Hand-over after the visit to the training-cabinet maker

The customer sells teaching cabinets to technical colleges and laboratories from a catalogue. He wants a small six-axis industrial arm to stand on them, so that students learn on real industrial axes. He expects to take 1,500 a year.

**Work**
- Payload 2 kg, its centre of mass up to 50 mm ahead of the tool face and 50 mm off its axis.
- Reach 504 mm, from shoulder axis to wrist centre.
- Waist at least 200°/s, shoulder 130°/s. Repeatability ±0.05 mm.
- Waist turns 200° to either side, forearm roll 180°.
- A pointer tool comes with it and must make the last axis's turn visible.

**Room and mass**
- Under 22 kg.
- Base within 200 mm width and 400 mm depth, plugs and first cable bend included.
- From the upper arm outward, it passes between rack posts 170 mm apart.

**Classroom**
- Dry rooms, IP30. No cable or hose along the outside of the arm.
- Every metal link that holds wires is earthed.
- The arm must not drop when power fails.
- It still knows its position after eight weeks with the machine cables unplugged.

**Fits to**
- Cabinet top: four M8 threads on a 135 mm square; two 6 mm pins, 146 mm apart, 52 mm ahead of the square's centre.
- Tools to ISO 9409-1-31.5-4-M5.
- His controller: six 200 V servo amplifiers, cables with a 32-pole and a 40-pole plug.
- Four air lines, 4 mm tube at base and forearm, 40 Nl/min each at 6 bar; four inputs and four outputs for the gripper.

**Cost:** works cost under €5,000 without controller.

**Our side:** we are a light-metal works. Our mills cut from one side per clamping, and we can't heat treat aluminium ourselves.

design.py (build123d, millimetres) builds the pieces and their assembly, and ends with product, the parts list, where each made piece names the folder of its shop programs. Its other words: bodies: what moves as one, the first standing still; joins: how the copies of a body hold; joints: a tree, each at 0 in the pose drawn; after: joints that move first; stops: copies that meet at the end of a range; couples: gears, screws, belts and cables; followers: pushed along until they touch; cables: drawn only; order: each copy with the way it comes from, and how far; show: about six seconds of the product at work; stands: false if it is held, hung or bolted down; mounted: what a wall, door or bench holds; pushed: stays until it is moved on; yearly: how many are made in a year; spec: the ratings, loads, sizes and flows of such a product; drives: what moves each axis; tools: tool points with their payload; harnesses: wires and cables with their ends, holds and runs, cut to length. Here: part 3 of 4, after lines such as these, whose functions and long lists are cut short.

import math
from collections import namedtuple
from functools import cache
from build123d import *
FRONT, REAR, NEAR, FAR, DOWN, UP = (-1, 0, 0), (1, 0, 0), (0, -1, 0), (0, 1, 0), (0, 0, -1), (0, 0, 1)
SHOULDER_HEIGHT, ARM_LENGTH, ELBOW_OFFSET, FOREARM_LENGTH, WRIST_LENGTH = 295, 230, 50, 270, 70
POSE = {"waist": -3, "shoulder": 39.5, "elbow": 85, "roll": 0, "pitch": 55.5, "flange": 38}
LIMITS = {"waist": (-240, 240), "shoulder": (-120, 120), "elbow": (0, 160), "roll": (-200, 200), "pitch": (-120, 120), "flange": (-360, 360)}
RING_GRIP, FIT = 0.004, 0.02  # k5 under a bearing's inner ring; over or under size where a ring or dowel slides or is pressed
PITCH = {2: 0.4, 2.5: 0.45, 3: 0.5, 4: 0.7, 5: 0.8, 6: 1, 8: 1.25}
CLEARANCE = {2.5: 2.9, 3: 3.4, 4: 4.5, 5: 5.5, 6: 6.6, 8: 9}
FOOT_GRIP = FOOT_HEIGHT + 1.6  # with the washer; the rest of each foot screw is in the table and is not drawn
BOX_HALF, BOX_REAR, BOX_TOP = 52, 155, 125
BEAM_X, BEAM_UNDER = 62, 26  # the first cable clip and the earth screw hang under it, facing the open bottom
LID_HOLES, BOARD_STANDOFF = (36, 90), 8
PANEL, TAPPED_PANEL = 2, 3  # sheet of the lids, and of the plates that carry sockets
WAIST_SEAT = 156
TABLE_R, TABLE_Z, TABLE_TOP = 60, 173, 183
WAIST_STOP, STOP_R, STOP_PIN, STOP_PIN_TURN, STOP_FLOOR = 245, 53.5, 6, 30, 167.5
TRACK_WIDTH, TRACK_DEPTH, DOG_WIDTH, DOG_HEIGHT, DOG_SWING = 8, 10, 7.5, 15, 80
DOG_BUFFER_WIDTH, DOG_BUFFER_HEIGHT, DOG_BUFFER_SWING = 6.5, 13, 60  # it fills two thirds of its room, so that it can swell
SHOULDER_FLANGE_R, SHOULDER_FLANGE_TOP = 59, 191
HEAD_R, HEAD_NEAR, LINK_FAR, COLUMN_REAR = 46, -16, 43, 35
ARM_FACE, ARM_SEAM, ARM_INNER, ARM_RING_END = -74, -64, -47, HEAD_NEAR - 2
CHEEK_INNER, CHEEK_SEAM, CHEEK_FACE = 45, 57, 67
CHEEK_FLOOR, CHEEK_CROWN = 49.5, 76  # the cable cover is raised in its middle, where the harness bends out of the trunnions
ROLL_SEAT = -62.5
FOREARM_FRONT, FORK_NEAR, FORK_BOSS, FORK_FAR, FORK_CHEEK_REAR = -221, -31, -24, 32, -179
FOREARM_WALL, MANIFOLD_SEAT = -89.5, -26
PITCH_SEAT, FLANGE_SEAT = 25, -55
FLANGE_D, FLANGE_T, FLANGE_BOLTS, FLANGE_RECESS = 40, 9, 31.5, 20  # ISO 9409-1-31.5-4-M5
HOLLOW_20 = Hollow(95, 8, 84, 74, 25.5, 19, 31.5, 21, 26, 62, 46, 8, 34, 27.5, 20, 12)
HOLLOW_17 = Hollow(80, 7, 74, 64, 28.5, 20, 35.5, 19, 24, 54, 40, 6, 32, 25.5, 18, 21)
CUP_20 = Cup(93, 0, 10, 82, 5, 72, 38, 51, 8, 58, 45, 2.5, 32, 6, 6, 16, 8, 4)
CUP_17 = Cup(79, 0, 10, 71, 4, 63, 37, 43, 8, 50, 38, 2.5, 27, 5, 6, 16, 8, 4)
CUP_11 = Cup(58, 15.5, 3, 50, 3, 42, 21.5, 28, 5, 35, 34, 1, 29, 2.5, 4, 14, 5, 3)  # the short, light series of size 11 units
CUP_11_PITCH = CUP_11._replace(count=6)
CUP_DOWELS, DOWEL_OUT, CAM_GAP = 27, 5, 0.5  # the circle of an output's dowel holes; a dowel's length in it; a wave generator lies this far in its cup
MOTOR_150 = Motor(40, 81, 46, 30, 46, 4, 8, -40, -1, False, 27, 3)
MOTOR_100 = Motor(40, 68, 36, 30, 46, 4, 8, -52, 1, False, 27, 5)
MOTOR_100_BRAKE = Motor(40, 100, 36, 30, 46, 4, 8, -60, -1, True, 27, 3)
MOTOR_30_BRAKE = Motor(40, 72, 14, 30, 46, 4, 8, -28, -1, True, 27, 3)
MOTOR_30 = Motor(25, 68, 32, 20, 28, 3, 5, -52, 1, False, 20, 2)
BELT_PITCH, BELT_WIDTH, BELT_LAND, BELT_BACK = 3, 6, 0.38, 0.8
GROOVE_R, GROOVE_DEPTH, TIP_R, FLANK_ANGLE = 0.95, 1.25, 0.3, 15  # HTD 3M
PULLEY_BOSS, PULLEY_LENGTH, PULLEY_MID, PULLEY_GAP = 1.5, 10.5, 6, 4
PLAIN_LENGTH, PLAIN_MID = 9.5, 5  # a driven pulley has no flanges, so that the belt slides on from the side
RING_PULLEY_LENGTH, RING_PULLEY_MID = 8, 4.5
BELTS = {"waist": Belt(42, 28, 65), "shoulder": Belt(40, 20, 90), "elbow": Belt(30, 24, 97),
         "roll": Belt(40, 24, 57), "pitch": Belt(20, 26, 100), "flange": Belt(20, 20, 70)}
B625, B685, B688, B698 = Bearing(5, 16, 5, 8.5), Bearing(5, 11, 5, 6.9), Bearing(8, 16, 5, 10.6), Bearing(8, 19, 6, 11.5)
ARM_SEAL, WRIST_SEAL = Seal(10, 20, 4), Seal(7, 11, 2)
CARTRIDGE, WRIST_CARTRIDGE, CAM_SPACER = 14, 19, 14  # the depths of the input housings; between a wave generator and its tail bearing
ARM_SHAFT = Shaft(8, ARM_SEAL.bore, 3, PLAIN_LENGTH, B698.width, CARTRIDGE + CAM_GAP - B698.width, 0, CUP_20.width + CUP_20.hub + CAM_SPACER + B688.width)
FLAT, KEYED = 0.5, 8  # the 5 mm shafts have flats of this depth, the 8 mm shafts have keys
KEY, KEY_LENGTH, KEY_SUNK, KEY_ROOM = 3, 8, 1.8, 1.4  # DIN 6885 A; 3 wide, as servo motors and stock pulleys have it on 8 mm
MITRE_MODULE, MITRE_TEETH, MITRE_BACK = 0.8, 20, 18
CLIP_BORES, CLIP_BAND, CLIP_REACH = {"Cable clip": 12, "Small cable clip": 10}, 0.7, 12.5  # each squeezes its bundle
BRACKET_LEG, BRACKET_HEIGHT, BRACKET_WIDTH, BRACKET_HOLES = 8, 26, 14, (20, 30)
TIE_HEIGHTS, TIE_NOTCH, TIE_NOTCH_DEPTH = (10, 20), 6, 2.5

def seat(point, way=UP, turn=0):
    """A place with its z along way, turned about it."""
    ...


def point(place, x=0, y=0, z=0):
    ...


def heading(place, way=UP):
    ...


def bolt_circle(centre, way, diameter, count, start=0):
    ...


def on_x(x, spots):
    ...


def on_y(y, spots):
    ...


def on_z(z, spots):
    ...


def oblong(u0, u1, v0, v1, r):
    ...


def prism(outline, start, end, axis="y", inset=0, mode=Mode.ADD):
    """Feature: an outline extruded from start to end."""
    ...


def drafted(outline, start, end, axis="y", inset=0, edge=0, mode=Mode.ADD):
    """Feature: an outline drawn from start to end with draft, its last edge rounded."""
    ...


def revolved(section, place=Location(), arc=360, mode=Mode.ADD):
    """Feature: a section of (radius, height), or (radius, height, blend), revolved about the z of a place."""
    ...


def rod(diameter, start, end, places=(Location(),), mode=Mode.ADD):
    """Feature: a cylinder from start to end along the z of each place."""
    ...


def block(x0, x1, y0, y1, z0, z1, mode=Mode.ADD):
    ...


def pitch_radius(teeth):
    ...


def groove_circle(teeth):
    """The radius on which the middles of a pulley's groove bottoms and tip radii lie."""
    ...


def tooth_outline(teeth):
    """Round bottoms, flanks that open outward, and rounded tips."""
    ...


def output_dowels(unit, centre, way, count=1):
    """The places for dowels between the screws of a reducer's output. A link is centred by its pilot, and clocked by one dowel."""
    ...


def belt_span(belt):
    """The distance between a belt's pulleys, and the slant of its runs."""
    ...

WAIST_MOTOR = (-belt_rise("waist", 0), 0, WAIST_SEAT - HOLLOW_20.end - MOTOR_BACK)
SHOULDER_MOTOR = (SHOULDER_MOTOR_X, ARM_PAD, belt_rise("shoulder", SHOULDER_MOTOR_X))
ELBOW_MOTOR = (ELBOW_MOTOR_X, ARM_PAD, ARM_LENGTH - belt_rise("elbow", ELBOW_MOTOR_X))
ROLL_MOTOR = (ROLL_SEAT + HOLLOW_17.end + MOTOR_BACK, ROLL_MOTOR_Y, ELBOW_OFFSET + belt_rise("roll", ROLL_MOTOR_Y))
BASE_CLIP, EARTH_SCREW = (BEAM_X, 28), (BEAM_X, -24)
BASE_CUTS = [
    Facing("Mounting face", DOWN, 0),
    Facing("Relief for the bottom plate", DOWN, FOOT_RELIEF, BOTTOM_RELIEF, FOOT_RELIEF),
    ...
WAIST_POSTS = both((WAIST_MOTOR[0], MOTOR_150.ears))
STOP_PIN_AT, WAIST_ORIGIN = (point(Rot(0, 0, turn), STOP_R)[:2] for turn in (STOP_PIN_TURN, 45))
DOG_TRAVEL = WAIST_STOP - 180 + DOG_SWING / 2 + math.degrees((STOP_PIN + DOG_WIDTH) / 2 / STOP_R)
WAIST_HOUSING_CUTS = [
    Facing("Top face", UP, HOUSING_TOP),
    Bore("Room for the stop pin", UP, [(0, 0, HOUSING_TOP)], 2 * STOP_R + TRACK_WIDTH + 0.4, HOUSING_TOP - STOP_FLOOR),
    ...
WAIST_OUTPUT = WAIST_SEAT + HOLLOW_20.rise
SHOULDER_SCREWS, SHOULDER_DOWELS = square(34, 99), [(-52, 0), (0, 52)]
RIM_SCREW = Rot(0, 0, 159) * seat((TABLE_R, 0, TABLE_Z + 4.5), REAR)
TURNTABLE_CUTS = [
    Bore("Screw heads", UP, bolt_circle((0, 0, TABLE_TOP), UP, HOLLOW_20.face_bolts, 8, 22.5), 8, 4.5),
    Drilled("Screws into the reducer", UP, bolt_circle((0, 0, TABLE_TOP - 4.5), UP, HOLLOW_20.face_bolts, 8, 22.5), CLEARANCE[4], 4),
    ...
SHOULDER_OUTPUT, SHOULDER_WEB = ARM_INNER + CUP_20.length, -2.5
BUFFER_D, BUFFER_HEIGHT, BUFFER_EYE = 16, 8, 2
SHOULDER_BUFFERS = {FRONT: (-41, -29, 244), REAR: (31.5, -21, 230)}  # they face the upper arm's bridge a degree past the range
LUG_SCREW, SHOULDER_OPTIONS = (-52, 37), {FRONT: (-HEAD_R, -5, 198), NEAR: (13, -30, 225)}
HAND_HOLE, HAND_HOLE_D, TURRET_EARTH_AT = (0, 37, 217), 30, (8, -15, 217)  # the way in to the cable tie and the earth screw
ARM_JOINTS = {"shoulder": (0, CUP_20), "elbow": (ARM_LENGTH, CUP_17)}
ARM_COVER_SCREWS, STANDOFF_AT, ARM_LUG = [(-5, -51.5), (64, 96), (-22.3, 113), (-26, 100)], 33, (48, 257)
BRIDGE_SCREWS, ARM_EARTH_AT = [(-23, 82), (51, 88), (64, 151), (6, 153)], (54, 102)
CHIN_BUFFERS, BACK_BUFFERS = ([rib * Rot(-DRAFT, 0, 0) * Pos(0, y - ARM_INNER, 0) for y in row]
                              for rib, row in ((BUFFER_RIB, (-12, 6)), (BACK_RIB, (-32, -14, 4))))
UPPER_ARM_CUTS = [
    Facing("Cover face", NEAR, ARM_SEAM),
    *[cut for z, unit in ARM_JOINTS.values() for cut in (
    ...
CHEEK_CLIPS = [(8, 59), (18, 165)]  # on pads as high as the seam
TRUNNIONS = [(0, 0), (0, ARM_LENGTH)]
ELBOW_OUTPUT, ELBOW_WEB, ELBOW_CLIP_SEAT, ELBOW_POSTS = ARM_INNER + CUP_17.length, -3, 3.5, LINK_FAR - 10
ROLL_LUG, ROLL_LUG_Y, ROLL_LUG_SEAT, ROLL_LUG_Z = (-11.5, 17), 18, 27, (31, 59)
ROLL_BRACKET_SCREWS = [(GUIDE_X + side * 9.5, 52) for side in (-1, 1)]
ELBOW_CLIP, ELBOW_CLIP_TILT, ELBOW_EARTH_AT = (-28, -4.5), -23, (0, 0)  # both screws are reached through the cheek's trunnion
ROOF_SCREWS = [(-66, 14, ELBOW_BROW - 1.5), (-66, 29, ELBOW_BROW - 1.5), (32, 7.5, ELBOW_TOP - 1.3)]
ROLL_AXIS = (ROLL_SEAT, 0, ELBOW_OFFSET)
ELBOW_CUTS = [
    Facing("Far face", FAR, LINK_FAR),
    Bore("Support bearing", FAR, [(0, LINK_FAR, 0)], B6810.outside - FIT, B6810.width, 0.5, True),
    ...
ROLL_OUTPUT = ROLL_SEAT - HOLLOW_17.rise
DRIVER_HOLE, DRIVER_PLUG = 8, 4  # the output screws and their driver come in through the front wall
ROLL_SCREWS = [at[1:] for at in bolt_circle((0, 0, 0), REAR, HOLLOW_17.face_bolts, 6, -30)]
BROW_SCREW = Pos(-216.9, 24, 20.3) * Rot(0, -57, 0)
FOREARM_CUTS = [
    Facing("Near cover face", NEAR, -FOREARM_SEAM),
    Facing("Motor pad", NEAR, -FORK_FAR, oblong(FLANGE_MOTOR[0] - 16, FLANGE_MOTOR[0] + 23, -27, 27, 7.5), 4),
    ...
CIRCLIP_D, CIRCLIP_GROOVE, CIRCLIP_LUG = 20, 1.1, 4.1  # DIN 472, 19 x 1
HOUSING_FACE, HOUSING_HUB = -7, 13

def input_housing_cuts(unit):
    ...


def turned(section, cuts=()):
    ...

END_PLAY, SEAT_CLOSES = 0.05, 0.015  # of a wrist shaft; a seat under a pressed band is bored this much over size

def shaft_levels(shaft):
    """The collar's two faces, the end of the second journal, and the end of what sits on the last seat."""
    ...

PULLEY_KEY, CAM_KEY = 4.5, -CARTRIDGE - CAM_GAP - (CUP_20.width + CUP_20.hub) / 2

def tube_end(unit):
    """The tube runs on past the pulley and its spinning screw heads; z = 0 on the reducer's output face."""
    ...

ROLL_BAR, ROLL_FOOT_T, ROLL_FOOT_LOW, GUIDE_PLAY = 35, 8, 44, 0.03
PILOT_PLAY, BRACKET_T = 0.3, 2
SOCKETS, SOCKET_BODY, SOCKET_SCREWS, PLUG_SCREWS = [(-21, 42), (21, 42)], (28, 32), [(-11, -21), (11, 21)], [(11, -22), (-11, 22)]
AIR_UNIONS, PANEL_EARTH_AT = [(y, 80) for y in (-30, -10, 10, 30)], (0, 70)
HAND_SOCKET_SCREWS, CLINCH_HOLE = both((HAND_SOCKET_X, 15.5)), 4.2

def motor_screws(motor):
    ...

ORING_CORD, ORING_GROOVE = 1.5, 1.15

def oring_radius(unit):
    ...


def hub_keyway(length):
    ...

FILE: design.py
def make_wave_generator(unit):
    r, top, bore, hub = unit.teeth / 2 - 0.6, unit.width + CAM_GAP, unit.shaft / 2, 9 if unit.shaft == KEYED else B685.ring / 2
    end = top + unit.hub
    with BuildPart() as cam:
        revolved([(bore, CAM_GAP + 0.3), (bore + 0.3, CAM_GAP), (0.76 * r, CAM_GAP), (0.76 * r, 1.5), (0.93 * r, 1.5), (0.93 * r, CAM_GAP), (r, CAM_GAP),
                  (r, top), (0.93 * r, top), (0.93 * r, top - 1), (0.76 * r, top - 1), (0.76 * r, top), (hub, top), (hub, end), (bore + 0.3, end), (bore, end - 0.3)])
        if unit.shaft == KEYED:
            hub_keyway(end)
        else:
            block(bore - FLAT + FIT / 2, bore + 0.1, -bore * 0.7, bore * 0.7, CAM_GAP + 0.5, end - 0.5)
    return cam.part


def set_screw_ways(bore):
    """Two set screws at a right angle: one on the flat, or both clear of the key."""
    return (FAR, FRONT) if bore == KEYED else (REAR, FAR)


def make_stock_pulley(teeth, bore, flanged=True):
    tips, length, middle = pitch_radius(teeth) - BELT_LAND, *((PULLEY_LENGTH, PULLEY_MID) if flanged else (PLAIN_LENGTH, PLAIN_MID))
    with BuildPart() as pulley:
        prism(tooth_outline(teeth), PULLEY_BOSS, length, "z")
        if flanged:
            rod(2 * tips + 4, 0, 1, [Pos(0, 0, PULLEY_BOSS), Pos(0, 0, length - 1)])
        rod(1.4 * bore + 0.3, 0, PULLEY_BOSS)
        Hole((bore + FIT) / 2)
        if bore == KEYED:
            hub_keyway(length)
        rod(3, 0, tips, [seat((0, 0, middle), way) for way in set_screw_ways(bore)], Mode.SUBTRACT)
    return pulley.part


def make_belt(belt):
    """The driven pulley at the origin, the motor's along +x."""
    (span, slant), large, small = belt_span(belt), pitch_radius(belt.driven), pitch_radius(belt.driver)
    run, wrap = span * math.cos(slant), small * (math.pi - 2 * slant)

    def along(s, out):
        if s < run + wrap:
            centre, r, angle, ahead = span, small, math.pi / 2 - slant - max(s - run, 0) / small, min(s - run, 0)
        else:
            s -= 2 * run + wrap
            centre, r, angle, ahead = 0, large, slant - math.pi / 2 - max(s, 0) / large, min(s, 0)
        return centre + (r + out) * math.cos(angle) + ahead * math.sin(angle), (r + out) * math.sin(angle) - ahead * math.cos(angle)

    tooth, length = [(-0.9, 0), (-0.45, 1.05), (0.45, 1.05), (0.9, 0)], belt.teeth * BELT_PITCH
    marks = [along(s, BELT_BACK) for s in (0, run, run + wrap / 2, run + wrap, 2 * run + wrap, run + (wrap + length) / 2)]
    with BuildPart() as loop:
        with BuildSketch():
            with BuildLine():
                Line(marks[0], marks[1])
                ThreePointArc(*marks[1:4])
                Line(marks[3], marks[4])
                ThreePointArc(marks[4], marks[5], marks[0])
            make_face()
            teeth = [along((k + 0.5) * BELT_PITCH + u, -BELT_LAND - depth) for k in range(belt.teeth) for u, depth in tooth]
            Polygon(*teeth[::-1], align=None, mode=Mode.SUBTRACT)
        extrude(amount=BELT_WIDTH)
    return loop.part


MITRE_HUB, MITRE_SCREW = 12, 14


def make_mitre_gear():
    """Straight teeth with a spherical involute; the apex of the cones is the origin."""
    cone, base = math.pi / 4, math.asin(math.sin(math.pi / 4) * math.cos(math.radians(20)))
    distance = MITRE_MODULE * MITRE_TEETH / 2 / math.sin(cone)
    root, tip = cone - math.atan(1.25 * MITRE_MODULE / distance), cone + math.atan(MITRE_MODULE / distance)

    def unwound(angle):
        angle = max(angle, base)
        return math.acos(math.cos(angle) / math.cos(base)) / math.sin(base) - math.acos(math.tan(base) / math.tan(angle))

    flank = [(a, math.pi / 2 / MITRE_TEETH - 0.005 + unwound(cone) - unwound(a)) for a in (root, base, cone, tip)]
    tooth = [(a, -half) for a, half in flank] + flank[::-1]
    with BuildPart() as gear:
        for z in (5, 9.5):
            with BuildSketch(Plane.XY.offset(z)):
                Polygon(*[(z * math.tan(a) * math.cos(math.tau * k / MITRE_TEETH + t), z * math.tan(a) * math.sin(math.tau * k / MITRE_TEETH + t))
                          for k in range(MITRE_TEETH) for a, t in tooth], align=None)
        loft(ruled=True)
        revolved([(0, 6.6), (4.6, 6.6), (7, 4.2), (10, 6), (6.8, 9.2), (0, 9.2)], mode=Mode.INTERSECT)
        revolved([(0, 9.2), (MITRE_HUB / 2, 9.2), (MITRE_HUB / 2, MITRE_BACK - 1.5), (3.4, MITRE_BACK - 1.5), (3.4, MITRE_BACK), (0, MITRE_BACK)])
        Hole(B685.bore / 2 + 0.02)
        rod(3, 0, MITRE_HUB, [seat((0, 0, MITRE_SCREW), REAR)], Mode.SUBTRACT)
    return gear.part


WASHERS = {4: (4.3, 9, 0.8), 5: (5.3, 10, 1), 6: (6.4, 12, 1.6), 8: (8.4, 16, 1.6)}  # ISO 7089


def make_ring(bore, outside, width):
    with BuildPart() as ring:
        rod(outside, 0, width)
        Hole(bore / 2)
    return ring.part


def raceway(bearing, play=0):
    land, w = bearing.ring / 2 + play, bearing.width
    return [(land, 0.32 * w), (land - 0.07 * w, 0.42 * w), (land - 0.07 * w, 0.58 * w), (land, 0.68 * w)]


def make_inner_ring(bearing):
    bore, land, w = bearing.bore / 2, bearing.ring / 2, bearing.width
    return turned([(bore, 0.25), (bore + 0.25, 0), (land, 0), *raceway(bearing), (land, w), (bore + 0.25, w), (bore, w - 0.25)])


def make_outer_ring(bearing):
    """With its balls and seals, which lie below the faces."""
    inner, lip, outer, w = bearing.ring / 2 + 0.03, (bearing.outside + bearing.bore - bearing.ring) / 2, bearing.outside / 2, bearing.width
    return turned([(inner, 0.3), (lip, 0.3), (lip, 0), (outer - 0.3, 0), (outer, 0.3), (outer, w - 0.3), (outer - 0.3, w), (lip, w), (lip, w - 0.3), (inner, w - 0.3),
                   *raceway(bearing, 0.03)[::-1]])


def make_circlip():
    r = CIRCLIP_D / 2
    with BuildPart() as clip:
        with BuildSketch():
            Circle(r)
            with Locations((0.45, 0)):
                Circle(r - 1.75, mode=Mode.SUBTRACT)
            with PolarLocations(r - CIRCLIP_LUG + 2.2, 2, -35, 140):  # lugs with their plier holes
                Circle(2.2)
                Circle(1, mode=Mode.SUBTRACT)
            Circle(r, mode=Mode.INTERSECT)
            with Locations((r, 0)):
                Rectangle(r, 5, mode=Mode.SUBTRACT)
        extrude(amount=1)
    return clip.part


def make_seal(seal):
    """z = 0 on the air side; the lip is drawn as it sits on its shaft."""
    r, room = seal.bore / 2, (seal.outside - seal.bore) / 2
    section = [(0.25, 0), (1, 0), (1, 1), (0.72, 1), (0.72, 0.35), (0.45, 0.35), (0.35, 0.9), (0.15, 0.9), (0, 0.7), (0.25, 0.25)]
    return turned([(r + a * room, b * seal.width) for a, b in section])


def make_key():
    with BuildPart() as key:
        with BuildSketch():
            SlotOverall(KEY_LENGTH, KEY, rotation=90)
        extrude(amount=KEY)
    return key.part


def make_oring(unit):
    with BuildPart() as ring:
        Torus(oring_radius(unit), ORING_CORD / 2)
    return ring.part


CAP_HEADS = {2: (3.8, 1.5), 2.5: (4.5, 2), 3: (5.5, 2.5), 4: (7, 3), 5: (8.5, 4), 6: (10, 5), 8: (13, 6)}  # ISO 4762: head, key
BUTTON_HEADS = {2.5: (4.7, 1.5), 3: (5.7, 2), 4: (7.6, 2.5)}  # ISO 7380


def socketed(section, key, depth):
    """A turned fastener with a hexagon socket in its top."""
    with BuildPart() as screw:
        revolved(section)
        with BuildSketch(Plane.XY.offset(section[-1][1])):
            RegularPolygon(key / 2, 6, major_radius=False)
        extrude(amount=-depth, mode=Mode.SUBTRACT)
    return screw.part


def shank(d, length):
    return [(0, -length), (0.38 * d, -length), (d / 2, 0.12 * d - length), (d / 2, 0)]


def make_cap_screw(d, length):
    head, key = CAP_HEADS[d]
    return socketed([*shank(d, length), (head / 2, 0), (head / 2, 0.9 * d), (0.45 * head, d), (0, d)], key, 0.55 * d)


def make_foot_screw():
    with BuildPart() as screw:
        add(make_cap_screw(8, 35))
        split(bisect_by=Plane.XY.offset(-FOOT_GRIP))
    return screw.part


def make_button_screw(d, length):
    (head, key), high = BUTTON_HEADS[d], 0.55 * d
    return socketed([*shank(d, length), (head / 2, 0), (head / 2, 0.15 * high), (0.45 * head, 0.45 * high), (0.24 * head, high), (0, high)], key, 0.6 * high)


SET_SCREW, LOCK_WASHER = 4, 0.5


def make_set_screw(length):
    return socketed([*shank(3, length), (0, 0)], 1.5, 1.5)


def make_dowel(d, length):
    return turned([(0, 0), (0.4 * d, 0), (d / 2, 0.1 * d), (d / 2, length - 0.1 * d), (0.4 * d, length), (0, length)])


COVER_STANDOFF = 10


def make_cover_standoff():
    with BuildPart() as standoff:
        with BuildSketch():
            RegularPolygon(2.75, 6, major_radius=False)
        extrude(amount=COVER_STANDOFF)
        rod(3, -6, 0)
        rod(3, COVER_STANDOFF - 7, COVER_STANDOFF, mode=Mode.SUBTRACT)
    return standoff.part


def make_grease_nipple():
    with BuildPart() as nipple:
        with BuildSketch():
            RegularPolygon(3.5, 6, major_radius=False)
        extrude(amount=3)
        rod(6, -5.5, 0)
        revolved([(0, 1.5), (2.5, 3), (0, 3)], mode=Mode.SUBTRACT)
    return nipple.part


def make_cable_clip(bore):
    """The loop lies along y over the origin, the tab toward +x."""
    r = bore / 2 + CLIP_BAND
    with BuildPart() as clip:
        with BuildSketch(Plane.XZ):
            with Locations((0, r)):
                Circle(r)
            Rectangle(CLIP_REACH + 5, 2 * CLIP_BAND, align=(Align.MIN, Align.MIN))
            with Locations((0, r)):
                Circle(bore / 2, mode=Mode.SUBTRACT)
        extrude(amount=4.5, both=True)
        with Locations((CLIP_REACH, 0, 0)):
            Hole(CLEARANCE[4] / 2)
    return clip.part


FITTING_LENGTH, UNION_INSIDE, SOCKET_INSIDE, SOCKET_FLANGE = 12, 9, 12, 5
PORT_TUBE, HOSE_D = 4, 3  # the ports take 4 mm tube; the hoses inside bear 660 deg of twist a metre and pass 50 Nl/min each


def push_in(tube):
    return [(4, 9.5), (2.8, 9.5), (2.8, 11), (3.9, 11), (3.9, FITTING_LENGTH), (tube / 2, FITTING_LENGTH), (tube / 2, 1)]


def make_air_fitting(tube):
    return turned([(1.2, -3), (2.5, -3), (2.5, 0), (4, 0), *push_in(tube), (1.2, 1)])


def make_air_union():
    with BuildPart() as union:
        revolved([(2.5, -UNION_INSIDE), (4, -UNION_INSIDE), *push_in(PORT_TUBE), (1.2, 1), (1.2, 5 - UNION_INSIDE), (2.5, 5 - UNION_INSIDE)])
        with BuildSketch():
            RegularPolygon(5.5, 6, major_radius=False)
            Circle(4, mode=Mode.SUBTRACT)
        extrude(amount=3)
    return union.part


def make_nut(d, flats, height):
    with BuildPart() as nut:
        with BuildSketch():
            RegularPolygon(flats / 2, 6, major_radius=False)
            Circle(d / 2, mode=Mode.SUBTRACT)
        extrude(amount=height)
    return nut.part


def make_panel_socket():
    u, v = SOCKET_BODY[0] / 2, SOCKET_BODY[1] / 2
    with BuildPart() as socket:
        prism(oblong(-u, u, -v, v, 2), -SOCKET_INSIDE, 14, "z")
        prism(oblong(-17, 17, -26, 26, 3), 0, SOCKET_FLANGE, "z")
        rod(CLEARANCE[3], 0, SOCKET_FLANGE, [Pos(*p) for p in SOCKET_SCREWS], Mode.SUBTRACT)
        rod(3, 0, SOCKET_FLANGE, [Pos(*p) for p in PLUG_SCREWS], Mode.SUBTRACT)
    return socket.part


def make_cable_plug():
    """The hood of a machine cable, with the bend that leads the cable down."""
    u, v, bend = SOCKET_BODY[0] / 2, SOCKET_BODY[1] / 2, 30
    with BuildPart() as plug:
        drafted(oblong(-u - 3, u + 3, -v - 2, v + 2, 5), 0, 42, "z", edge=3)
        for x, y in PLUG_SCREWS:
            prism([(x, y, 4), (x, 0.6 * y, 4)], 0, 4, "z")
        prism(oblong(-u, u, -v, v, 2), 0, 9.5, "z", inset=-0.1, mode=Mode.SUBTRACT)
        rod(CLEARANCE[3], 0, 4, [Pos(*p) for p in PLUG_SCREWS], Mode.SUBTRACT)
        rod(21, 42, 50)
        with BuildSketch(Plane.XY.offset(50)):
            Circle(7)
        revolve(axis=Axis((0, -bend, 50), REAR), revolution_arc=90)
        rod(14, 0, 10, [seat((0, -bend, 50 + bend), NEAR)])
    return plug.part


def make_hand_socket():
    with BuildPart() as socket:
        prism(oblong(-4.5, 4.5, -19, 19, 2), 0, 2, "z")
        prism(oblong(-4.5, 4.5, -11.5, 11.5, 1.5), 2, 9, "z")
        with Locations((0, 0, 9)):
            with GridLocations(3.5, 3.5, 2, 5):
                Box(2.4, 2.4, 8, mode=Mode.SUBTRACT)
        rod(CLEARANCE[2.5], 0, 2, [Pos(0, z) for _, z in HAND_SOCKET_SCREWS], Mode.SUBTRACT)
    return socket.part


def make_buffer():
    r = BUFFER_D / 2
    return turned([(2.2, 0), (r, 0), (r - 0.5, BUFFER_HEIGHT), (4.2, BUFFER_HEIGHT), (4.2, BUFFER_EYE), (2.2, BUFFER_EYE)])


def make_driver_plug():
    r = DRIVER_HOLE / 2
    return turned([(0, -1), (r - 1, -1), (r - 1, -DRIVER_PLUG), (r - 0.3, -DRIVER_PLUG), (r + 0.1, 1 - DRIVER_PLUG), (r + 0.1, 0), (0, 0)])


def make_blanking_plug():
    r = HAND_HOLE_D / 2
    ribs = [p for z in (-6.5, -3.5) for p in ((r - 0.4, z), (r + 0.25, z + 1.2), (r + 0.25, z + 2), (r - 0.4, z + 2))]
    return turned([(0, 0), (r - 2, 0), (r - 2, -6.5), *ribs, (r - 0.4, 0), (r + 2.5, 0), (r + 2, 1.5), (0, 1.5)])


def make_clinch_standoff():
    return turned([(1.5, 0), (CLINCH_HOLE / 2, 0), (CLINCH_HOLE / 2, BOARD_STANDOFF), (1.5, BOARD_STANDOFF)])


BASE = Location()
TURRET = Rot(0, 0, POSE["waist"])
ARM = TURRET * Pos(0, 0, SHOULDER_HEIGHT) * Rot(0, -POSE["shoulder"], 0)
ELBOW = ARM * Pos(0, 0, ARM_LENGTH) * Rot(0, 90 - POSE["elbow"], 0)
FOREARM = ELBOW * Pos(0, 0, ELBOW_OFFSET) * Rot(POSE["roll"], 0, 0)
WRIST = FOREARM * Pos(-FOREARM_LENGTH, 0, 0) * Rot(0, -POSE["pitch"], 0)
HAND = WRIST * Rot(POSE["flange"], 0, 0) * seat((FLANGE_T - WRIST_LENGTH, 0, 0), FRONT, -90)
TOOL = HAND * Pos(0, 0, FLANGE_T)

# ================================================================ pieces
WHITE, CAST, BAR, SHEET = "#e9e9e6 paint", "aluminium A356", "aluminium 6061-T6", "steel DC01"


def thread(d, start, way, depth, male=False):
    return {"male": male, "d": d, "pitch": PITCH[d], "from": list(start), "to": [a - depth * w for a, w in zip(start, way)]}


def made(material, finish, *names):
    return {name: {"folder": name.lower().replace(" ", "_"), "material": material, "finish": finish} for name in names}


def bought(name, material, finish, grams, threads=(), **more):
    return {"bought": name, "material": material, "finish": finish, "grams": grams, **({"threads": list(threads)} if threads else {}), **more}


PIECES = {
    **made(CAST, WHITE, "Base", "Waist housing", "Shoulder", "Upper arm", "Arm cheek", "Elbow", "Forearm", "Wrist"),  # heat treated to T6 before milling: yield 200 MPa
    **made("ABS", "#e9e9e6 plastic", "Belt cover", "Cable cover", "Elbow cover", "Near forearm cover", "Far forearm cover"),
    **made(BAR, WHITE, "Turntable", "Fork cheek"),
    **made(BAR, "aluminium", "Shoulder input housing", "Elbow input housing", "Waist pulley", "Roll pulley", "Roll motor bracket", "Tool plate"),
    **made(BAR, "black anodised aluminium", "Air manifold"),
    **made("steel C45", "blackened steel", "Arm input shaft", "Pitch shaft", "Flange shaft", "Cross shaft", "Pitch hub", "Bearing sleeve", "Flange sleeve",
           "Tool flange", "Tool spigot", "Pointer"),
    **made("wear steel 450 HB", "blackened steel", "Stop dog"),
    **made("stainless steel 304", "stainless steel", *[f"{joint} tube{part}" for joint in ("Waist", "Roll") for part in ("", " collar", " mouth")]),
    **made("acetal (POM)", "white plastic", "Trunnion liner"),
    **made(SHEET, "zinc steel", "Motor plate", "Small motor plate", "Cable bracket", "Forearm cable bracket", "Bottom plate", "Hand plate"),
    **made(SHEET, WHITE, "Connector plate", "Battery lid"),
    **made("FR4", "green plastic", "Battery board"),
    "Mitre gear": bought("mitre gear, module 0.8, 20 teeth, bore 5, hardened", "alloy steel", "blackened steel", 9,
                         [thread(3, (MITRE_HUB / 2, 0, MITRE_SCREW), REAR, 3.5)]),
    "Cover standoff": bought("threaded pillar M3, 10 high, with stud", "brass", "nickel", 2,
                             [thread(3, (0, 0, 0), UP, 6, True), thread(3, (0, 0, COVER_STANDOFF), UP, 7)]),
    "Grease nipple": bought("flush grease nipple M6, DIN 3405 A", "steel", "zinc steel", 2, [thread(6, (0, 0, 0), UP, 5.5, True)]),
    **{piece: bought(f"P-clip {bore} mm, band 9 wide, coated steel, M4", "steel", "zinc steel", 4) for piece, bore in CLIP_BORES.items()},
    **{piece: bought(f"miniature push-in pneumatic fitting M5, {tube} mm tube, round body, 10 bar", "brass", "black plastic", 3, [thread(5, (0, 0, 0), UP, 3, True)])
       for piece, tube in (("Air fitting", PORT_TUBE), ("Hose fitting", HOSE_D))},
    "Air union": bought(f"miniature push-in bulkhead connector M8, {PORT_TUBE} mm tube to M5 female, 10 bar", "brass", "nickel", 7,
                        [thread(8, (0, 0, 0), UP, UNION_INSIDE, True), thread(5, (0, 0, -UNION_INSIDE), DOWN, 4)]),
    **{f"{use} socket": bought(f"rectangular panel socket, {poles} crimp contacts, 500 V 5 A", "zinc", "grey steel", 70,
                               [thread(3, (*p, SOCKET_FLANGE), UP, SOCKET_FLANGE) for p in PLUG_SCREWS]) for use, poles in (("Power", 32), ("Signal", 40))},
    **{f"{use} plug": bought(f"{use.lower()} machine cable, plug hood with {poles} contacts, 500 V 5 A", "PA6", "black plastic", 110) for use, poles in (("Power", 32), ("Signal", 40))},
    "Hand socket": bought("panel socket for the hand, 10 contacts, 50 V 1 A, with a DF11 header at its side", "PA6", "light grey plastic", 4),
    "Buffer": bought("screw-on bumper 16 x 8, polyurethane 95 Shore A, moulded round its metal eye", "rubber", "black rubber", 2),
    "Dog buffer": bought(f"buffer bar {DOG_BUFFER_WIDTH} x {DOG_BUFFER_HEIGHT}, cast polyurethane 50 Shore D, cut {STOP_R * math.radians(DOG_BUFFER_SWING):.0f} long",
                         "rubber", "black rubber", 5.5),
    "Driver plug": bought("flush blind plug for an 8 mm hole", "rubber", "#e9e9e6 plastic", 0.2, flexible=True),
    "Blanking plug": bought("ribbed blind grommet for a 30 mm hole", "rubber", "light grey rubber", 3, flexible=True),
    "Foot screw": bought("installation screw M8 x 35, cap head, its length above the table", "steel", "blackened steel", 13),
    "Earth screw": {"bought": "ISO7380 M4x8"}, "Lock washer M4": bought("toothed lock washer 4.3 x 8 x 0.5", "steel", "zinc steel", 0.14),
    "Cam washer 12": bought("washer 3.2 x 12 x 1", "steel", "zinc steel", 0.8),
    "Cam washer 7": bought("washer 2.2 x 7 x 1", "steel", "zinc steel", 0.3),

    "Cam spacer": bought(f"spacer sleeve 8.1 x 10.5 x {CAM_SPACER}, ground ends", "steel", "bright steel", 4),
    "Circlip 19": bought("bore circlip DIN 472 19 x 1, groove 20 x 1.1", "spring steel", "blackened steel", 0.8, flexible=True),
    "Key": bought("parallel key DIN6885 A 3 x 3 x 8, steel C45", "steel C45", "bright steel", 0.5),
    **{f"Shaft seal {seal.bore}": bought("rotary shaft seal {} x {} x {}, springless, for grease, NBR".format(*seal), "rubber NBR", "black rubber", grams)
       for seal, grams in ((ARM_SEAL, 1.5), (WRIST_SEAL, 0.3))},
    "O ring 58": {"bought": "ORING 58x1.5"}, "O ring 50": {"bought": "ORING 50x1.5"},
    "Dowel 4x10": {"bought": "ISO2338 4x10"}, "Dowel 5x14": {"bought": "ISO2338 5x14"},
    "Stop pin": bought("hardened dowel pin ISO 8734 6 x 14", "bearing steel", "ground steel", 3),
    **{f"Washer M{d}": {"bought": f"ISO7089 M{d}"} for d in WASHERS}, "Earth nut": {"bought": "ISO4032 M4"},
    "Set screw M3x4": {"bought": "ISO4026 M3x4"}, "Set screw M3x10": {"bought": "ISO4026 M3x10"},
    "Thin nut M8": {"bought": "ISO4035 M8"}, "Board standoff": {"bought": "STANDOFF M3x8"},
}
MOTORS = {"Motor 150 W": (MOTOR_150, "150 W, 0.48 N m", 580), "Motor 100 W": (MOTOR_100, "100 W, 0.32 N m", 480),
          "Brake motor 100 W": (MOTOR_100_BRAKE, "100 W, 0.32 N m, 24 V brake", 720),
          "Brake motor 30 W": (MOTOR_30_BRAKE, "30 W, 0.095 N m, 24 V brake", 420), "Motor 30 W": (MOTOR_30, "30 W, 0.095 N m", 180)}
for name, (motor, rating, grams) in MOTORS.items():
    sold = f"AC servo motor 200 V {rating}, 6000 rpm, absolute encoder, {motor.square} mm flange tapped M{motor.screw}"
    PIECES[name] = bought(sold, "aluminium", "black paint", grams - grams // 6,
                          [thread(motor.screw, p, UP, 0.2 * motor.square) for p in bolt_circle((0, 0, 0), UP, motor.bolts, 4, 45)])
    PIECES[f"{name} rotor"] = bought(sold, "alloy steel", "bright steel", grams // 6)
for name, unit, rating, grams in (("Waist reducer", HOLLOW_20, "20, 100 to 1, 40 N m", (938, 276, 120)), ("Roll reducer", HOLLOW_17, "17, 50 to 1, 16 N m", (650, 220, 100))):
    sold = f"strain wave reducer, hollow unit {rating}, bore {unit.bore}, with output spigot"
    PIECES[name] = bought(sold, "alloy steel", "grey steel", grams[0])
    PIECES[f"{name} output"] = bought(sold, "bearing steel", "bright steel", grams[1],
                                      [thread(4, p, UP, 7) for p in bolt_circle((0, 0, unit.rise), UP, unit.face_bolts, unit.count, 180 / unit.count)])
    PIECES[f"{name} input"] = bought(sold, "alloy steel", "bright steel", grams[2], [thread(3, p, DOWN, 4.8) for p in bolt_circle((0, 0, -unit.end), UP, unit.hub_bolts, 6)])
for name, unit, rating, grams in (("Shoulder reducer", CUP_20, "20, 100 to 1, 40 N m, Oldham input hub, crossed roller bearing", (630, 240, 110)),
                                  ("Elbow reducer", CUP_17, "17, 100 to 1, 24 N m, Oldham input hub, crossed roller bearing", (440, 165, 75)),
                                  ("Pitch reducer", CUP_11_PITCH, "11, short light series, 100 to 1, 5 N m, four-point bearing", (105, 45, 20)),
                                  ("Wrist reducer", CUP_11, "11, short light series, 50 to 1, 3.5 N m, four-point bearing", (105, 45, 20))):
    sold = f"strain wave reducer, housed cup unit {rating}"
    PIECES[name] = bought(sold, "alloy steel", "blackened steel", grams[0])
    PIECES[f"{name} output"] = bought(sold, "bearing steel", "bright steel", grams[1],
                                      [thread(unit.face_screw, p, UP, 3 + unit.face_screw) for p in bolt_circle((0, 0, unit.length), UP, unit.face_bolts, unit.count)])
    PIECES[f"{name} input"] = bought(sold, "bearing steel", "bright steel", grams[2])
for ring, grams in (("inner", 1.3), ("outer", 2.7)):
    PIECES.update({f"Bearing {size} {ring}": {"bought": f"BEARING {size}"} for size in (625, 685, 698, 6804)})
    PIECES[f"Bearing 688 {ring}"] = bought("ball bearing 688-2RS, 8 x 16 x 5, contact seals", "bearing steel", "ground steel", grams)  # keeps the output's face dry
    PIECES[f"Bearing 6810 {ring}"] = bought("thin section bearing 50 x 65 x 7, radial, 6.1 kN", "bearing steel", "ground steel", 26)
for joint, belt in BELTS.items():
    PIECES[f"{joint.capitalize()} belt"] = bought(f"timing belt round-tooth 3 mm, 6 wide, endless, {belt.teeth * BELT_PITCH} long, {belt.teeth} teeth",
                                                  "rubber", "black rubber", belt.teeth / 25, flexible=True)

# ================================================================ copies, in the order in which they are fitted
PLACES, BODIES, JOINS, JOINTS, COUPLES, DRIVES, ORDER, MOTOR_AT = {}, {"base": []}, [], [], [], [], [], {}
AXES = {"waist": ("base", "turret", TURRET * seat((0, 0, WAIST_OUTPUT - 8), UP)), "shoulder": ("turret", "upper arm", ARM * seat((0, SHOULDER_OUTPUT - 6, 0), NEAR)),
        "elbow": ("upper arm", "elbow block", ELBOW * seat((0, ELBOW_OUTPUT - 6, 0), NEAR)), "roll": ("elbow block", "forearm", FOREARM * seat((ROLL_OUTPUT + 8, 0, 0), FRONT)),
        "pitch": ("forearm", "wrist", WRIST * seat((0, PITCH_SEAT, 0), NEAR)), "flange": ("wrist", "hand", WRIST * seat((FLANGE_SEAT, 0, 0), FRONT))}
# Rated and peak torque in N m and speed in degrees a second: the lesser of the reducer's rating and motor x ratio x 0.65.
# The hollow units first lose 0.32 N m (waist) and 0.27 N m (roll) at the input to their seals, and pass on 0.8 of the rest.
RATINGS = {"waist": (31, 82, 225), "shoulder": (40, 82, 150), "elbow": (24, 54, 275), "roll": (10, 34, 412), "pitch": (4.8, 11, 450), "flange": (3, 8.3, 720)}


def hinge(name, on, moves, place, **more):
    JOINTS.append({"name": name, "type": "hinge", "on": on, "moves": moves, "at": point(place), "axis": heading(place), **more})


for joint, (on, moves, place) in AXES.items():
    hinge(joint, on, moves, place, range=[limit - POSE[joint] for limit in LIMITS[joint]])


def copy(piece, body, place):
    PLACES.setdefault(piece, []).append(place)
    BODIES.setdefault(body, []).append(f"{piece}-{len(PLACES[piece])}")
    return BODIES[body][-1]


def bring(steps, names, way, travel, then=None):
    """A step: the copies come from way; then is the move that takes them clear of a hollow link."""
    moves = {"path": [[travel * w for w in way], then]} if then else {"from": way, "travel": travel}
    steps.append({"put": names, **moves})


def fit(steps, piece, body, *places, way=None, travel=120, then=None):
    names = [copy(piece, body, place) for place in places]
    bring(steps, names, way or heading(places[0]), travel, then)
    return names


def fit_group(steps, name, own, way, travel=150, then=None):
    steps.append({"group": name, "steps": own})
    bring(steps, [f"@{name}"], way, travel, then)


# Every screw and set screw in the drives and between the links is set with thread locker
def screw(steps, head, d, length, body, frame, way, spots, travel=120):
    piece = f"{head} screw M{d}x{length}"
    PIECES[piece] = {"bought": f"{'ISO4762' if head == 'Cap' else 'ISO7380'} M{d}x{length}", "finish": "blackened steel"}
    return fit(steps, piece, body, *[frame * seat(spot, way) for spot in spots], travel=travel)


def bolt(steps, d, length, body, frame, way, spots, reach=120, **way_in):
    """Cap screws on washers, where a casting carries a link. Tightened to 3 (M4), 6 (M5) or 10 N m (M6), they press it with 130 MPa at the most."""
    seats = [seat(spot, way) for spot in spots]
    fit(steps, f"Washer M{d}", body, *[frame * place for place in seats], **way_in)
    screw(steps, "Cap", d, length, body, frame, way, [point(place, z=WASHERS[d][2]) for place in seats], reach)


def press(names, into):
    JOINS.extend([name, into, "press"] for name in names)


def fit_bearing(steps, size, place, inner, outer, way=DOWN):
    rings = [copy(f"Bearing {size} inner", inner, place), copy(f"Bearing {size} outer", outer, place)]
    bring(steps, rings, heading(place, way), 100)
    return rings


# Liquid gasket seals the faces of the cup reducers that have no O-ring
def fit_reducer(steps, joint, piece, places, bodies, way, ratio, carrier, axis):
    """Housing, output and input come as one unit; the input is a body of its own that follows the joint."""
    names = [copy(piece + part, body, place) for part, body, place in zip(("", " output", " input"), (*bodies, f"{joint} input"), places)]
    bring(steps, names, way, 100)
    hinge(f"{joint} input", carrier, f"{joint} input", axis)
    COUPLES.append({"follows": f"{joint} input", "drive": joint, "ratio": ratio, "between": [names[2], names[bodies.index(AXES[joint][1])]], "unit": True})
    return names


def fit_output_dowel(steps, unit, body, into, face, way):
    """It is pressed into the link; face: the middle of the reducer's output, with its z out of the reducer."""
    press(fit(steps, "Dowel 4x10", body, *[face * Pos(*p) for p in output_dowels(unit, (0, 0, -DOWEL_OUT), UP)], way=way), into)


def fit_output_screws(steps, unit, length, body, web):
    """By friction alone they carry 147 N m at the shoulder and 87 N m at the elbow."""
    bolt(steps, unit.face_screw, length, body, web, UP, bolt_circle((0, 0, 0), UP, unit.face_bolts, unit.count))


def fit_key(steps, body, place, height):
    fit(steps, "Key", body, place * seat((KEYED / 2 - KEY_SUNK, 0, height), REAR), travel=2.5, then=[math.copysign(60, height) * w for w in heading(place)])


def fit_arm_cartridge(steps, housing, body, still, turning):
    """An input housing with its locating bearing, circlip, seal and shaft."""
    [name] = fit(steps, housing, "upper arm", still)
    inner, _ = fit_bearing(steps, 698, still * Pos(0, 0, -B698.width), body, "upper arm")
    fit(steps, "Circlip 19", "upper arm", still * Pos(0, 0, -B698.width - 1), way=heading(still, DOWN))
    press(fit(steps, "Shaft seal 10", "upper arm", still * seat((0, 0, ARM_SEAL.width - CARTRIDGE), DOWN)), name)
    [spindle] = fit(steps, "Arm input shaft", body, turning, way=heading(still, DOWN))
    press([inner], spindle)
    fit_key(steps, body, turning, CAM_KEY)


def fit_wrist_cartridge(steps, housing, shaft, link, body, still, turning):
    """A housing with its seal, its shaft, and a bearing from each end."""
    [name] = fit(steps, housing, link, still)
    if shaft != "Flange shaft":
        at = still * Pos(0, 0, B625.width + END_PLAY + 0.5 - WRIST_CARTRIDGE)
        press(fit(steps, "Shaft seal 7", link, at, way=heading(still, DOWN)), name)
    large, _ = fit_bearing(steps, 625, still * Pos(0, 0, -WRIST_CARTRIDGE), body, link)
    [spindle] = fit(steps, shaft, body, turning, way=heading(still))
    small, _ = fit_bearing(steps, 685, still * Pos(0, 0, -B685.width), body, link, UP)
    press([large, small], spindle)
    return name


def fit_cam_screw(steps, shaft, body, turning):
    """The end screw and washer that hold a wave generator against its shaft's collar."""
    end = shaft_levels(shaft)[-1]
    fit(steps, "Cam washer 12" if shaft is ARM_SHAFT else "Cam washer 7", body, turning * seat((0, 0, end), DOWN))
    screw(steps, "Cap", shaft.screw, 2 * shaft.screw + 2, body, turning, DOWN, [(0, 0, end - 1)])


def fit_set_screw(steps, body, place, bore, height, way=REAR):
    out = bore / 2 - FLAT * (way == REAR) + SET_SCREW
    fit(steps, "Set screw M3x4", body, place * seat((0, 0, height), way) * Pos(0, 0, out), travel=18, then=[60 * w for w in heading(place)])


def fit_pulley(steps, teeth, bore, body, place, flanged=True):
    piece, middle = (f"Pulley {teeth} teeth bore {bore}", PULLEY_MID) if flanged else (f"Plain pulley {teeth} teeth bore {bore}", PLAIN_MID)
    root, sold = groove_circle(teeth) - GROOVE_R, f"{'two flanges' if flanged else 'no flanges'}, bore {bore}{' with keyway' * (bore == KEYED)}"
    PIECES[piece] = bought(f"timing pulley HTD 3M, {teeth} teeth, 6 mm belt, {sold}", "aluminium 6061", "aluminium", round(teeth ** 2 / 60),
                           [thread(3, point(seat((0, 0, middle), way), z=root), way, root - bore / 2) for way in set_screw_ways(bore)])
    if bore == KEYED:
        fit_key(steps, body, place, PULLEY_KEY)
    [name] = fit(steps, piece, body, place)
    for way in set_screw_ways(bore):
        fit_set_screw(steps, body, place, bore, middle, way)
    return name


def belt_places(joint, link, axis, motor, way):
    """The places of a belt's middle, of the driven pulley there and of the rotor, each turned so that the teeth mesh."""
    belt, up = BELTS[joint], Vector(way)
    (span, slant), middle = belt_span(belt), Vector(motor) + up * (PULLEY_GAP + PULLEY_MID)
    centre = Vector(axis) + up * (middle - Vector(axis)).dot(up)
    plane = link * Plane(centre, x_dir=middle - centre, z_dir=way).location
    first = (BELT_PITCH / 2 - span * math.cos(slant)) % BELT_PITCH
    driven = math.degrees(math.pi / 2 - slant + BELT_PITCH / 2 / pitch_radius(belt.driven))
    driver = math.degrees(math.pi / 2 - slant - first / pitch_radius(belt.driver))
    return plane, plane * Rot(0, 0, driven), plane * Pos(span, 0, -PULLEY_GAP - PULLEY_MID) * Rot(0, 0, driver)


def fit_motor(steps, joint, piece, link, place, rotor, plate):
    """The motor, the two screws through its plate, and its pulley."""
    motor, body, (rated, peak, speed) = MOTORS[piece][0], f"{joint} rotor", RATINGS[joint]
    names = [copy(piece, link, place), copy(f"{piece} rotor", body, rotor)]
    bring(steps, names, heading(place, DOWN), 140)
    screw(steps, "Button", motor.screw, 2 * motor.plate + 2, link, plate, UP, on_z(motor.plate, motor_screws(motor)))
    hinge(body, link, body, rotor)
    DRIVES.append({"joint": joint, "by": names, "rated": rated, "peak": peak, "speed": speed, "brake": motor.brake})
    MOTOR_AT[joint] = (names[0], motor, place)
    return fit_pulley(steps, BELTS[joint].driver, motor.shaft, body, rotor * Pos(0, 0, PULLEY_GAP))


def fit_belt(steps, joint, link, plane, pulleys, drive=None):
    name = copy(f"{joint.capitalize()} belt", link, plane * Pos(0, 0, -BELT_WIDTH / 2))
    steps.append({"put": [name], "in_place": "wound"})  # it is hung on the motor's pulley and slid sideways onto the driven one
    COUPLES.append({"follows": f"{joint} rotor", "drive": drive or f"{joint} input", "between": pulleys, "belt": name})


def fit_guide_tube(steps, piece, body, into, face):
    """The tube is brazed into its collar in a furnace, and the collar is pressed into the link; face: the middle of the reducer's output."""
    own, way = [], heading(face, DOWN)
    JOINS.append([*fit(own, f"{piece} collar", body, face), *fit(own, piece, body, face, way=way), "braze"])
    fit_group(steps, piece.lower(), own, way)
    press([f"{piece} collar-1"], into)


def fit_tube_mouth(steps, piece, unit, body, face, **way_in):
    """It goes on with retaining compound once the tube has passed the reducer."""
    [name] = fit(steps, f"{piece} mouth", body, face * seat((0, 0, tube_end(unit)), DOWN), **way_in)
    JOINS.append([name, f"{piece}-1", "glue"])


def fit_ring_pulley(steps, piece, unit, body, driven):
    place = driven * Pos(0, 0, RING_PULLEY_MID)
    [name] = fit(steps, piece, body, place, way=heading(place, DOWN))
    screw(steps, "Cap", 3, 12, body, place, DOWN, bolt_circle((0, 0, -RING_PULLEY_LENGTH), DOWN, unit.hub_bolts, 6))
    return name


# Clips and earth screws stand before the harness in the order, but are closed on it as it is laid
def fit_clip(steps, piece, body, place, **way_in):
    [name] = fit(steps, piece, body, place, **way_in)
    fit(steps, "Lock washer M4", body, place * Pos(CLIP_REACH, 0, 2 * CLIP_BAND))
    screw(steps, "Button", 4, 6, body, place, UP, [(CLIP_REACH, 0, 2 * CLIP_BAND + LOCK_WASHER)])
    return {"by": name, "at": point(place, 0, 0, CLIP_BORES[piece] / 2 + CLIP_BAND), "along": heading(place, FAR)}


def fit_earth(steps, body, place, piece="Earth screw"):
    fit(steps, "Lock washer M4", body, place)
    [name] = fit(steps, piece, body, place * Pos(0, 0, LOCK_WASHER))
    return {"on": name, "by": "ring M4", "at": point(place, z=LOCK_WASHER), "out": heading(place, REAR), "row": heading(place)}


def fit_cable_bracket(steps, piece, bundle, body, place, then=None):
    heel = place * Pos(BRACKET_LEG, 0, 0)
    [name] = fit(steps, piece, body, heel, travel=10 if then else 120, then=then)
    return [{"tie": name, "at": point(heel, -bundle / 2, 0, height), "along": heading(place)} for height in TIE_HEIGHTS]


def fit_buffer(steps, body, place):
    fit(steps, "Buffer", body, place)
    screw(steps, "Button", 4, 8, body, place, UP, [(0, 0, BUFFER_EYE)])


def spots(cuts, name, lift=0):
    """Where the holes of that name lie, lifted along their axis."""
    [cut] = [cut for cut in cuts if cut.name == name]
    return [[a + lift * w for a, w in zip(at, cut.way)] for at in cut.at]


HOLDS, EARTHS = {}, {}

# ---- base and waist
fit(ORDER, "Base", "base", BASE)
HOLDS["base"] = fit_clip(ORDER, "Cable clip", "base", seat((*BASE_CLIP, BEAM_UNDER), DOWN, 90))
EARTHS["base"] = fit_earth(ORDER, "base", seat((*EARTH_SCREW, BEAM_UNDER), DOWN))
screw(ORDER, "Button", 3, 5, "base", BASE, NEAR, spots(BASE_CUTS, "Option threads"))

bench, REAR_PANEL = [], seat((BOX_REAR, 0, 0), REAR)
SOCKET_AT = {use: REAR_PANEL * Pos(*spot, TAPPED_PANEL) for use, spot in zip(("Power", "Signal"), SOCKETS)}
UNION_AT = [REAR_PANEL * Pos(*spot, TAPPED_PANEL) for spot in AIR_UNIONS]
fit(bench, "Connector plate", "base", REAR_PANEL)
fit(bench, "Air union", "base", *UNION_AT)
fit(bench, "Thin nut M8", "base", *[place * seat((0, 0, -TAPPED_PANEL), DOWN) for place in UNION_AT])
BASE_FITTINGS = fit(bench, "Hose fitting", "base", *[place * seat((0, 0, -UNION_INSIDE), DOWN) for place in UNION_AT])
stud = REAR_PANEL * seat((*PANEL_EARTH_AT, 0), DOWN, 90)
fit(bench, "Earth screw", "base", REAR_PANEL * Pos(*PANEL_EARTH_AT, TAPPED_PANEL))
EARTHS["panel"] = fit_earth(bench, "base", stud, "Earth nut")
for use, place in SOCKET_AT.items():
    fit(bench, f"{use} socket", "base", place)
    screw(bench, "Button", 3, 8, "base", place, UP, on_z(SOCKET_FLANGE, SOCKET_SCREWS))
fit_group(ORDER, "connector plate", bench, REAR)
screw(ORDER, "Button", 3, 8, "base", BASE, REAR, spots(BASE_CUTS, "Connector plate", TAPPED_PANEL))

bench, aside = [], []
plane, driven, rotor = belt_places("waist", BASE, (0, 0, 0), WAIST_MOTOR, UP)
fit(bench, "Waist housing", "base", BASE)
at_seat, at_input = Pos(0, 0, WAIST_SEAT), driven * Pos(0, 0, RING_PULLEY_MID + HOLLOW_20.end)
fit_reducer(bench, "waist", "Waist reducer", (at_seat, TURRET * at_seat, at_input), ("base", "turret"), UP, -100, "base", at_input)
screw(bench, "Cap", 3, 14, "base", BASE, UP, spots(WAIST_HOUSING_CUTS, "Reducer", HOLLOW_20.thick))
large = fit_ring_pulley(bench, "Waist pulley", HOLLOW_20, "waist input", driven)
plate = seat(WAIST_MOTOR, UP, 90)
fit(aside, "Motor plate", "base", plate)
small = fit_motor(aside, "waist", "Motor 150 W", "base", plate * Rot(0, 0, -90), rotor, plate)
fit_group(bench, "waist motor", aside, DOWN)
screw(bench, "Button", 4, 10, "base", BASE, DOWN, on_z(WAIST_MOTOR[2], WAIST_POSTS))
fit_belt(bench, "waist", "base", plane, [small, large])
fit_group(ORDER, "waist drive", bench, UP)
bolt(ORDER, 5, 16, "base", BASE, UP, spots(WAIST_HOUSING_CUTS, "Screws into the base"))
bench, DOG = [], Pos(0, 0, STOP_FLOOR - TRACK_DEPTH + DOG_HEIGHT / 2) * Rot(0, 0, STOP_PIN_TURN + 180)
[dog_buffer] = fit(bench, "Dog buffer", "stop dog", DOG * Pos(0, 0, -DOG_BUFFER_HEIGHT / 2))
SHOES = []
for flip in (180, 0):
    heel = DOG * Rot(flip, 0, 0) * Rot(0, 0, DOG_BUFFER_SWING / 2) * Pos(0, 0, -DOG_HEIGHT / 2)
    SHOES += fit(bench, "Stop dog", "stop dog", heel, way=heading(heel, FAR), travel=20)
    JOINS.append([SHOES[-1], dog_buffer, "glue"])  # the joint is only ever pressed
fit_group(ORDER, "stop dog", bench, UP)
hinge("stop dog", "base", "stop dog", Pos(0, 0, STOP_FLOOR), range=[-round(DOG_TRAVEL, 1), round(DOG_TRAVEL, 1)])

bench = []
[table] = fit(bench, "Turntable", "turret", TURRET)
fit_guide_tube(bench, "Waist tube", "turret", table, TURRET * Pos(0, 0, WAIST_OUTPUT))
press(fit(bench, "Dowel 5x14", "turret", *[TURRET * Pos(*p) for p in spots(TURNTABLE_CUTS, "Dowels", -5.5)]), table)
fit_output_dowel(bench, HOLLOW_20, "turret", table, TURRET * Pos(0, 0, WAIST_OUTPUT), DOWN)
[stop_pin] = fit(bench, "Stop pin", "turret", TURRET * Pos(*STOP_PIN_AT, STOP_FLOOR + 0.5))
press([stop_pin], table)
screw(bench, "Button", 4, 6, "turret", TURRET * RIM_SCREW, UP, [(0, 0, 0)])
fit_group(ORDER, "turntable", bench, UP)
screw(ORDER, "Cap", 4, 10, "turret", TURRET, UP, spots(TURNTABLE_CUTS, "Screws into the reducer"))
fit_tube_mouth(ORDER, "Waist tube", HOLLOW_20, "turret", TURRET * Pos(0, 0, WAIST_OUTPUT))
HOLDS["turret in"], HOLDS["turret"] = fit_cable_bracket(ORDER, "Cable bracket", 12.4, "turret", TURRET * seat((0, 0, TABLE_TOP), UP, 180))
screw(ORDER, "Button", 3, 6, "turret", TURRET, UP, spots(TURNTABLE_CUTS, "Cable bracket", BRACKET_T))
[shoulder] = fit(ORDER, "Shoulder", "turret", TURRET)
fit_output_dowel(ORDER, CUP_20, "turret", shoulder, TURRET * seat((0, SHOULDER_OUTPUT, SHOULDER_HEIGHT), FAR), heading(TURRET, NEAR))
EARTHS["turret"] = fit_earth(ORDER, "turret", TURRET * seat(TURRET_EARTH_AT, FAR, 180))
bolt(ORDER, 6, 18, "turret", TURRET, UP, on_z(SHOULDER_FLANGE_TOP, SHOULDER_SCREWS))
screw(ORDER, "Cap", 5, 6, "turret", TURRET, UP, on_z(SHOULDER_FLANGE_TOP - 2, [LUG_SCREW]))
for way, at in SHOULDER_BUFFERS.items():
    fit_buffer(ORDER, "turret", TURRET * seat(at, way))
for way, at in SHOULDER_OPTIONS.items():
    screw(ORDER, "Button", 4, 6, "turret", TURRET, way, [at])

# ---- upper arm, with the shoulder and elbow drives
bench = []
fit(bench, "Upper arm", "upper arm", ARM)
for place in CHIN_BUFFERS + BACK_BUFFERS:
    fit_buffer(bench, "upper arm", ARM * place)
for joint, motor_at, turn, output, output_body, ratio in (("shoulder", SHOULDER_MOTOR, 0, TURRET * Pos(0, 0, SHOULDER_HEIGHT), "turret", 100),
                                                          ("elbow", ELBOW_MOTOR, 180, ELBOW, "elbow block", -100)):
    (z, unit), name, body, aside = ARM_JOINTS[joint], joint.capitalize(), f"{joint} input", []
    plane, driven, rotor = belt_places(joint, ARM, (0, 0, z), motor_at, NEAR)
    still, turning = ARM * seat((0, ARM_INNER - CARTRIDGE, z), NEAR), driven * Pos(0, 0, -PLAIN_MID)
    places = (ARM * seat((0, ARM_INNER, z), FAR), output * seat((0, ARM_INNER, 0), FAR), turning * seat((0, 0, -CARTRIDGE), DOWN))
    fit_reducer(bench, joint, f"{name} reducer", places, ("upper arm", output_body), heading(still), ratio, "upper arm", turning)
    fit(bench, f"O ring {unit.teeth + 7}", "upper arm", still * Pos(0, 0, -CARTRIDGE - ORING_GROOVE / 2))
    fit_arm_cartridge(aside, f"{name} input housing", body, still, turning)
    fit(aside, "Grease nipple", "upper arm", *[still * Pos(*p) for p in spots(input_housing_cuts(unit), "Grease nipple")])
    screw(aside, "Button", 4, 6, "upper arm", still, UP, spots(input_housing_cuts(unit), "Grease outlet"))
    if unit is CUP_17:
        fit(aside, "Cover standoff", "upper arm", still * Pos(0, STANDOFF_AT, HOUSING_FACE))
    large = fit_pulley(aside, BELTS[joint].driven, ARM_SHAFT.d, body, turning, flanged=False)
    fit_group(bench, f"{joint} input", aside, heading(still))
    screw(bench, "Cap", unit.screw, 25, "upper arm", still, UP, spots(input_housing_cuts(unit), "Screws"))
    tail = turning * Pos(0, 0, shaft_levels(ARM_SHAFT)[-1])
    fit(bench, "Cam spacer", body, tail * Pos(0, 0, B688.width), way=heading(tail, DOWN))
    fit_bearing(bench, 688, tail, body, output_body)
    fit_cam_screw(bench, ARM_SHAFT, body, turning)
    plate = ARM * seat(motor_at, NEAR)
    fit(bench, "Motor plate", "upper arm", plate)
    screw(bench, "Button", 4, 10, "upper arm", plate, UP, [(side * MOTOR_100_BRAKE.ears, 0, MOTOR_100_BRAKE.plate) for side in (-1, 1)])
    small = fit_motor(bench, joint, "Brake motor 100 W", "upper arm", plate * Rot(0, 0, turn), rotor, plate)
    fit_belt(bench, joint, "upper arm", plane, [small, large])
fit_group(ORDER, "upper arm", bench, heading(ARM, NEAR))
fit_output_screws(ORDER, CUP_20, 16, "turret", TURRET * seat((0, SHOULDER_WEB, SHOULDER_HEIGHT), FAR))

# ---- elbow, with the roll drive
bench, gear, aside = [], [], []
plane, driven, rotor = belt_places("roll", ELBOW, ROLL_AXIS, ROLL_MOTOR, FRONT)
[elbow] = fit(bench, "Elbow", "elbow block", ELBOW)
fit_output_dowel(bench, CUP_17, "elbow block", elbow, ELBOW * seat((0, ELBOW_OUTPUT, 0), FAR), heading(ELBOW, NEAR))
at_input = driven * Pos(0, 0, RING_PULLEY_MID + HOLLOW_17.end)
places = (ELBOW * seat(ROLL_AXIS, FRONT), FOREARM * seat((ROLL_SEAT, 0, 0), FRONT), at_input)
fit_reducer(gear, "roll", "Roll reducer", places, ("elbow block", "forearm"), heading(at_input), -50, "elbow block", at_input)
large = fit_ring_pulley(gear, "Roll pulley", HOLLOW_17, "roll input", driven)
fit_group(bench, "roll reducer", gear, heading(at_input))
screw(bench, "Cap", 3, 12, "elbow block", ELBOW, FRONT, spots(ELBOW_CUTS, "Reducer", HOLLOW_17.thick))
plate = ELBOW * seat(ROLL_MOTOR, FRONT)
fit(aside, "Roll motor bracket", "elbow block", ELBOW)
small = fit_motor(aside, "roll", "Motor 100 W", "elbow block", plate * Rot(0, 0, 90), rotor, plate)
fit_group(bench, "roll motor", aside, heading(ELBOW, FAR))
fit_belt(bench, "roll", "elbow block", plane, [small, large])  # while the motor is still loose
bolt(bench, 4, 16, "elbow block", ELBOW, FAR, on_y(ROLL_LUG_SEAT + ROLL_FOOT_T, ROLL_BRACKET_SCREWS))
screw(bench, "Button", 4, 6, "elbow block", ELBOW, UP, ROOF_SCREWS)
fit_group(ORDER, "elbow", bench, heading(ELBOW, FAR))
fit_output_screws(ORDER, CUP_17, 14, "elbow block", ELBOW * seat((0, ELBOW_WEB, 0), FAR))
EARTHS["elbow"] = fit_earth(ORDER, "elbow block", ELBOW * seat(on_y(ELBOW_CLIP_SEAT, [ELBOW_EARTH_AT])[0], FAR, 90))
HOLDS["elbow"] = fit_clip(ORDER, "Small cable clip", "elbow block", ELBOW * seat(on_y(ELBOW_CLIP_SEAT, [ELBOW_CLIP])[0], FAR, -ELBOW_CLIP_TILT),
                          way=heading(ELBOW, (1, 0.3, 0)), travel=14, then=heading(ELBOW, (0, 100, 0)))

# ---- the cheek that closes both forks
press(fit_bearing(ORDER, 6810, TURRET * seat((0, LINK_FAR, SHOULDER_HEIGHT), NEAR), "upper arm", "turret")[1:], "Shoulder-1")
press(fit_bearing(ORDER, 6810, ELBOW * seat((0, LINK_FAR, 0), NEAR), "upper arm", "elbow block")[1:], "Elbow-1")
fit(ORDER, "Arm cheek", "upper arm", ARM, way=heading(ARM, FAR))
bolt(ORDER, 5, 14, "upper arm", ARM, FAR, on_y(CHEEK_FLOOR, BRIDGE_SCREWS))
JOINS += [[liner, "Arm cheek-1", "snap"] for liner in fit(ORDER, "Trunnion liner", "upper arm", *[ARM * seat(p, FAR) for p in on_y(CHEEK_FLOOR, TRUNNIONS)])]
HOLDS["arm foot"], HOLDS["arm head"] = (fit_clip(ORDER, piece, "upper arm", ARM * seat(p, FAR)) for piece, p in zip(CLIP_BORES, on_y(CHEEK_SEAM, CHEEK_CLIPS)))
EARTHS["arm"] = fit_earth(ORDER, "upper arm", ARM * seat(*spots(UPPER_ARM_CUTS, "Earth"), FAR, 200))

# ---- forearm
bench, sideways = [], [100 * w for w in heading(FOREARM, FAR)]
[forearm] = fit(bench, "Forearm", "forearm", FOREARM)
fit_guide_tube(bench, "Roll tube", "forearm", forearm, FOREARM * seat((ROLL_OUTPUT, 0, 0), FRONT))
press(fit(bench, "Dowel 4x10", "forearm", *[FOREARM * seat(p, FAR) for p in spots(FOREARM_CUTS, "Dowels", -5.5)]), forearm)
fit_output_dowel(bench, HOLLOW_17, "forearm", forearm, FOREARM * seat((ROLL_OUTPUT, 0, 0), FRONT), heading(FOREARM, REAR))
fit_group(ORDER, "forearm", bench, heading(FOREARM, FRONT))
bolt(ORDER, 4, 14, "forearm", FOREARM, FRONT, on_x(FOREARM_WALL, ROLL_SCREWS[2:]), 240, travel=20, then=sideways)
fit_tube_mouth(ORDER, "Roll tube", HOLLOW_17, "forearm", FOREARM * seat((ROLL_OUTPUT, 0, 0), FRONT), travel=33, then=heading(ELBOW, (0, 100, -2)))
HOLDS["forearm in"], HOLDS["forearm"] = fit_cable_bracket(ORDER, "Forearm cable bracket", 10, "forearm", FOREARM * seat((FOREARM_WALL, 0, 0), FRONT), sideways)
screw(ORDER, "Cap", 4, 14, "forearm", FOREARM, FRONT, on_x(FOREARM_WALL - BRACKET_T, ROLL_SCREWS[:2]), 240)
press(fit(ORDER, "Driver plug", "forearm", *[FOREARM * seat((FOREARM_FRONT + (1.5 if y else 6), y, z), FRONT) for y, z in ROLL_SCREWS]), forearm)
screw(ORDER, "Button", 3, 5, "forearm", FOREARM * BROW_SCREW, UP, [(0, 0, 0)])
EARTHS["forearm"] = fit_earth(ORDER, "forearm", FOREARM * seat(*spots(FOREARM_CUTS, "Earth"), FAR, 180))
fit(ORDER, "Air manifold", "forearm", FOREARM, way=heading(FOREARM, NEAR))
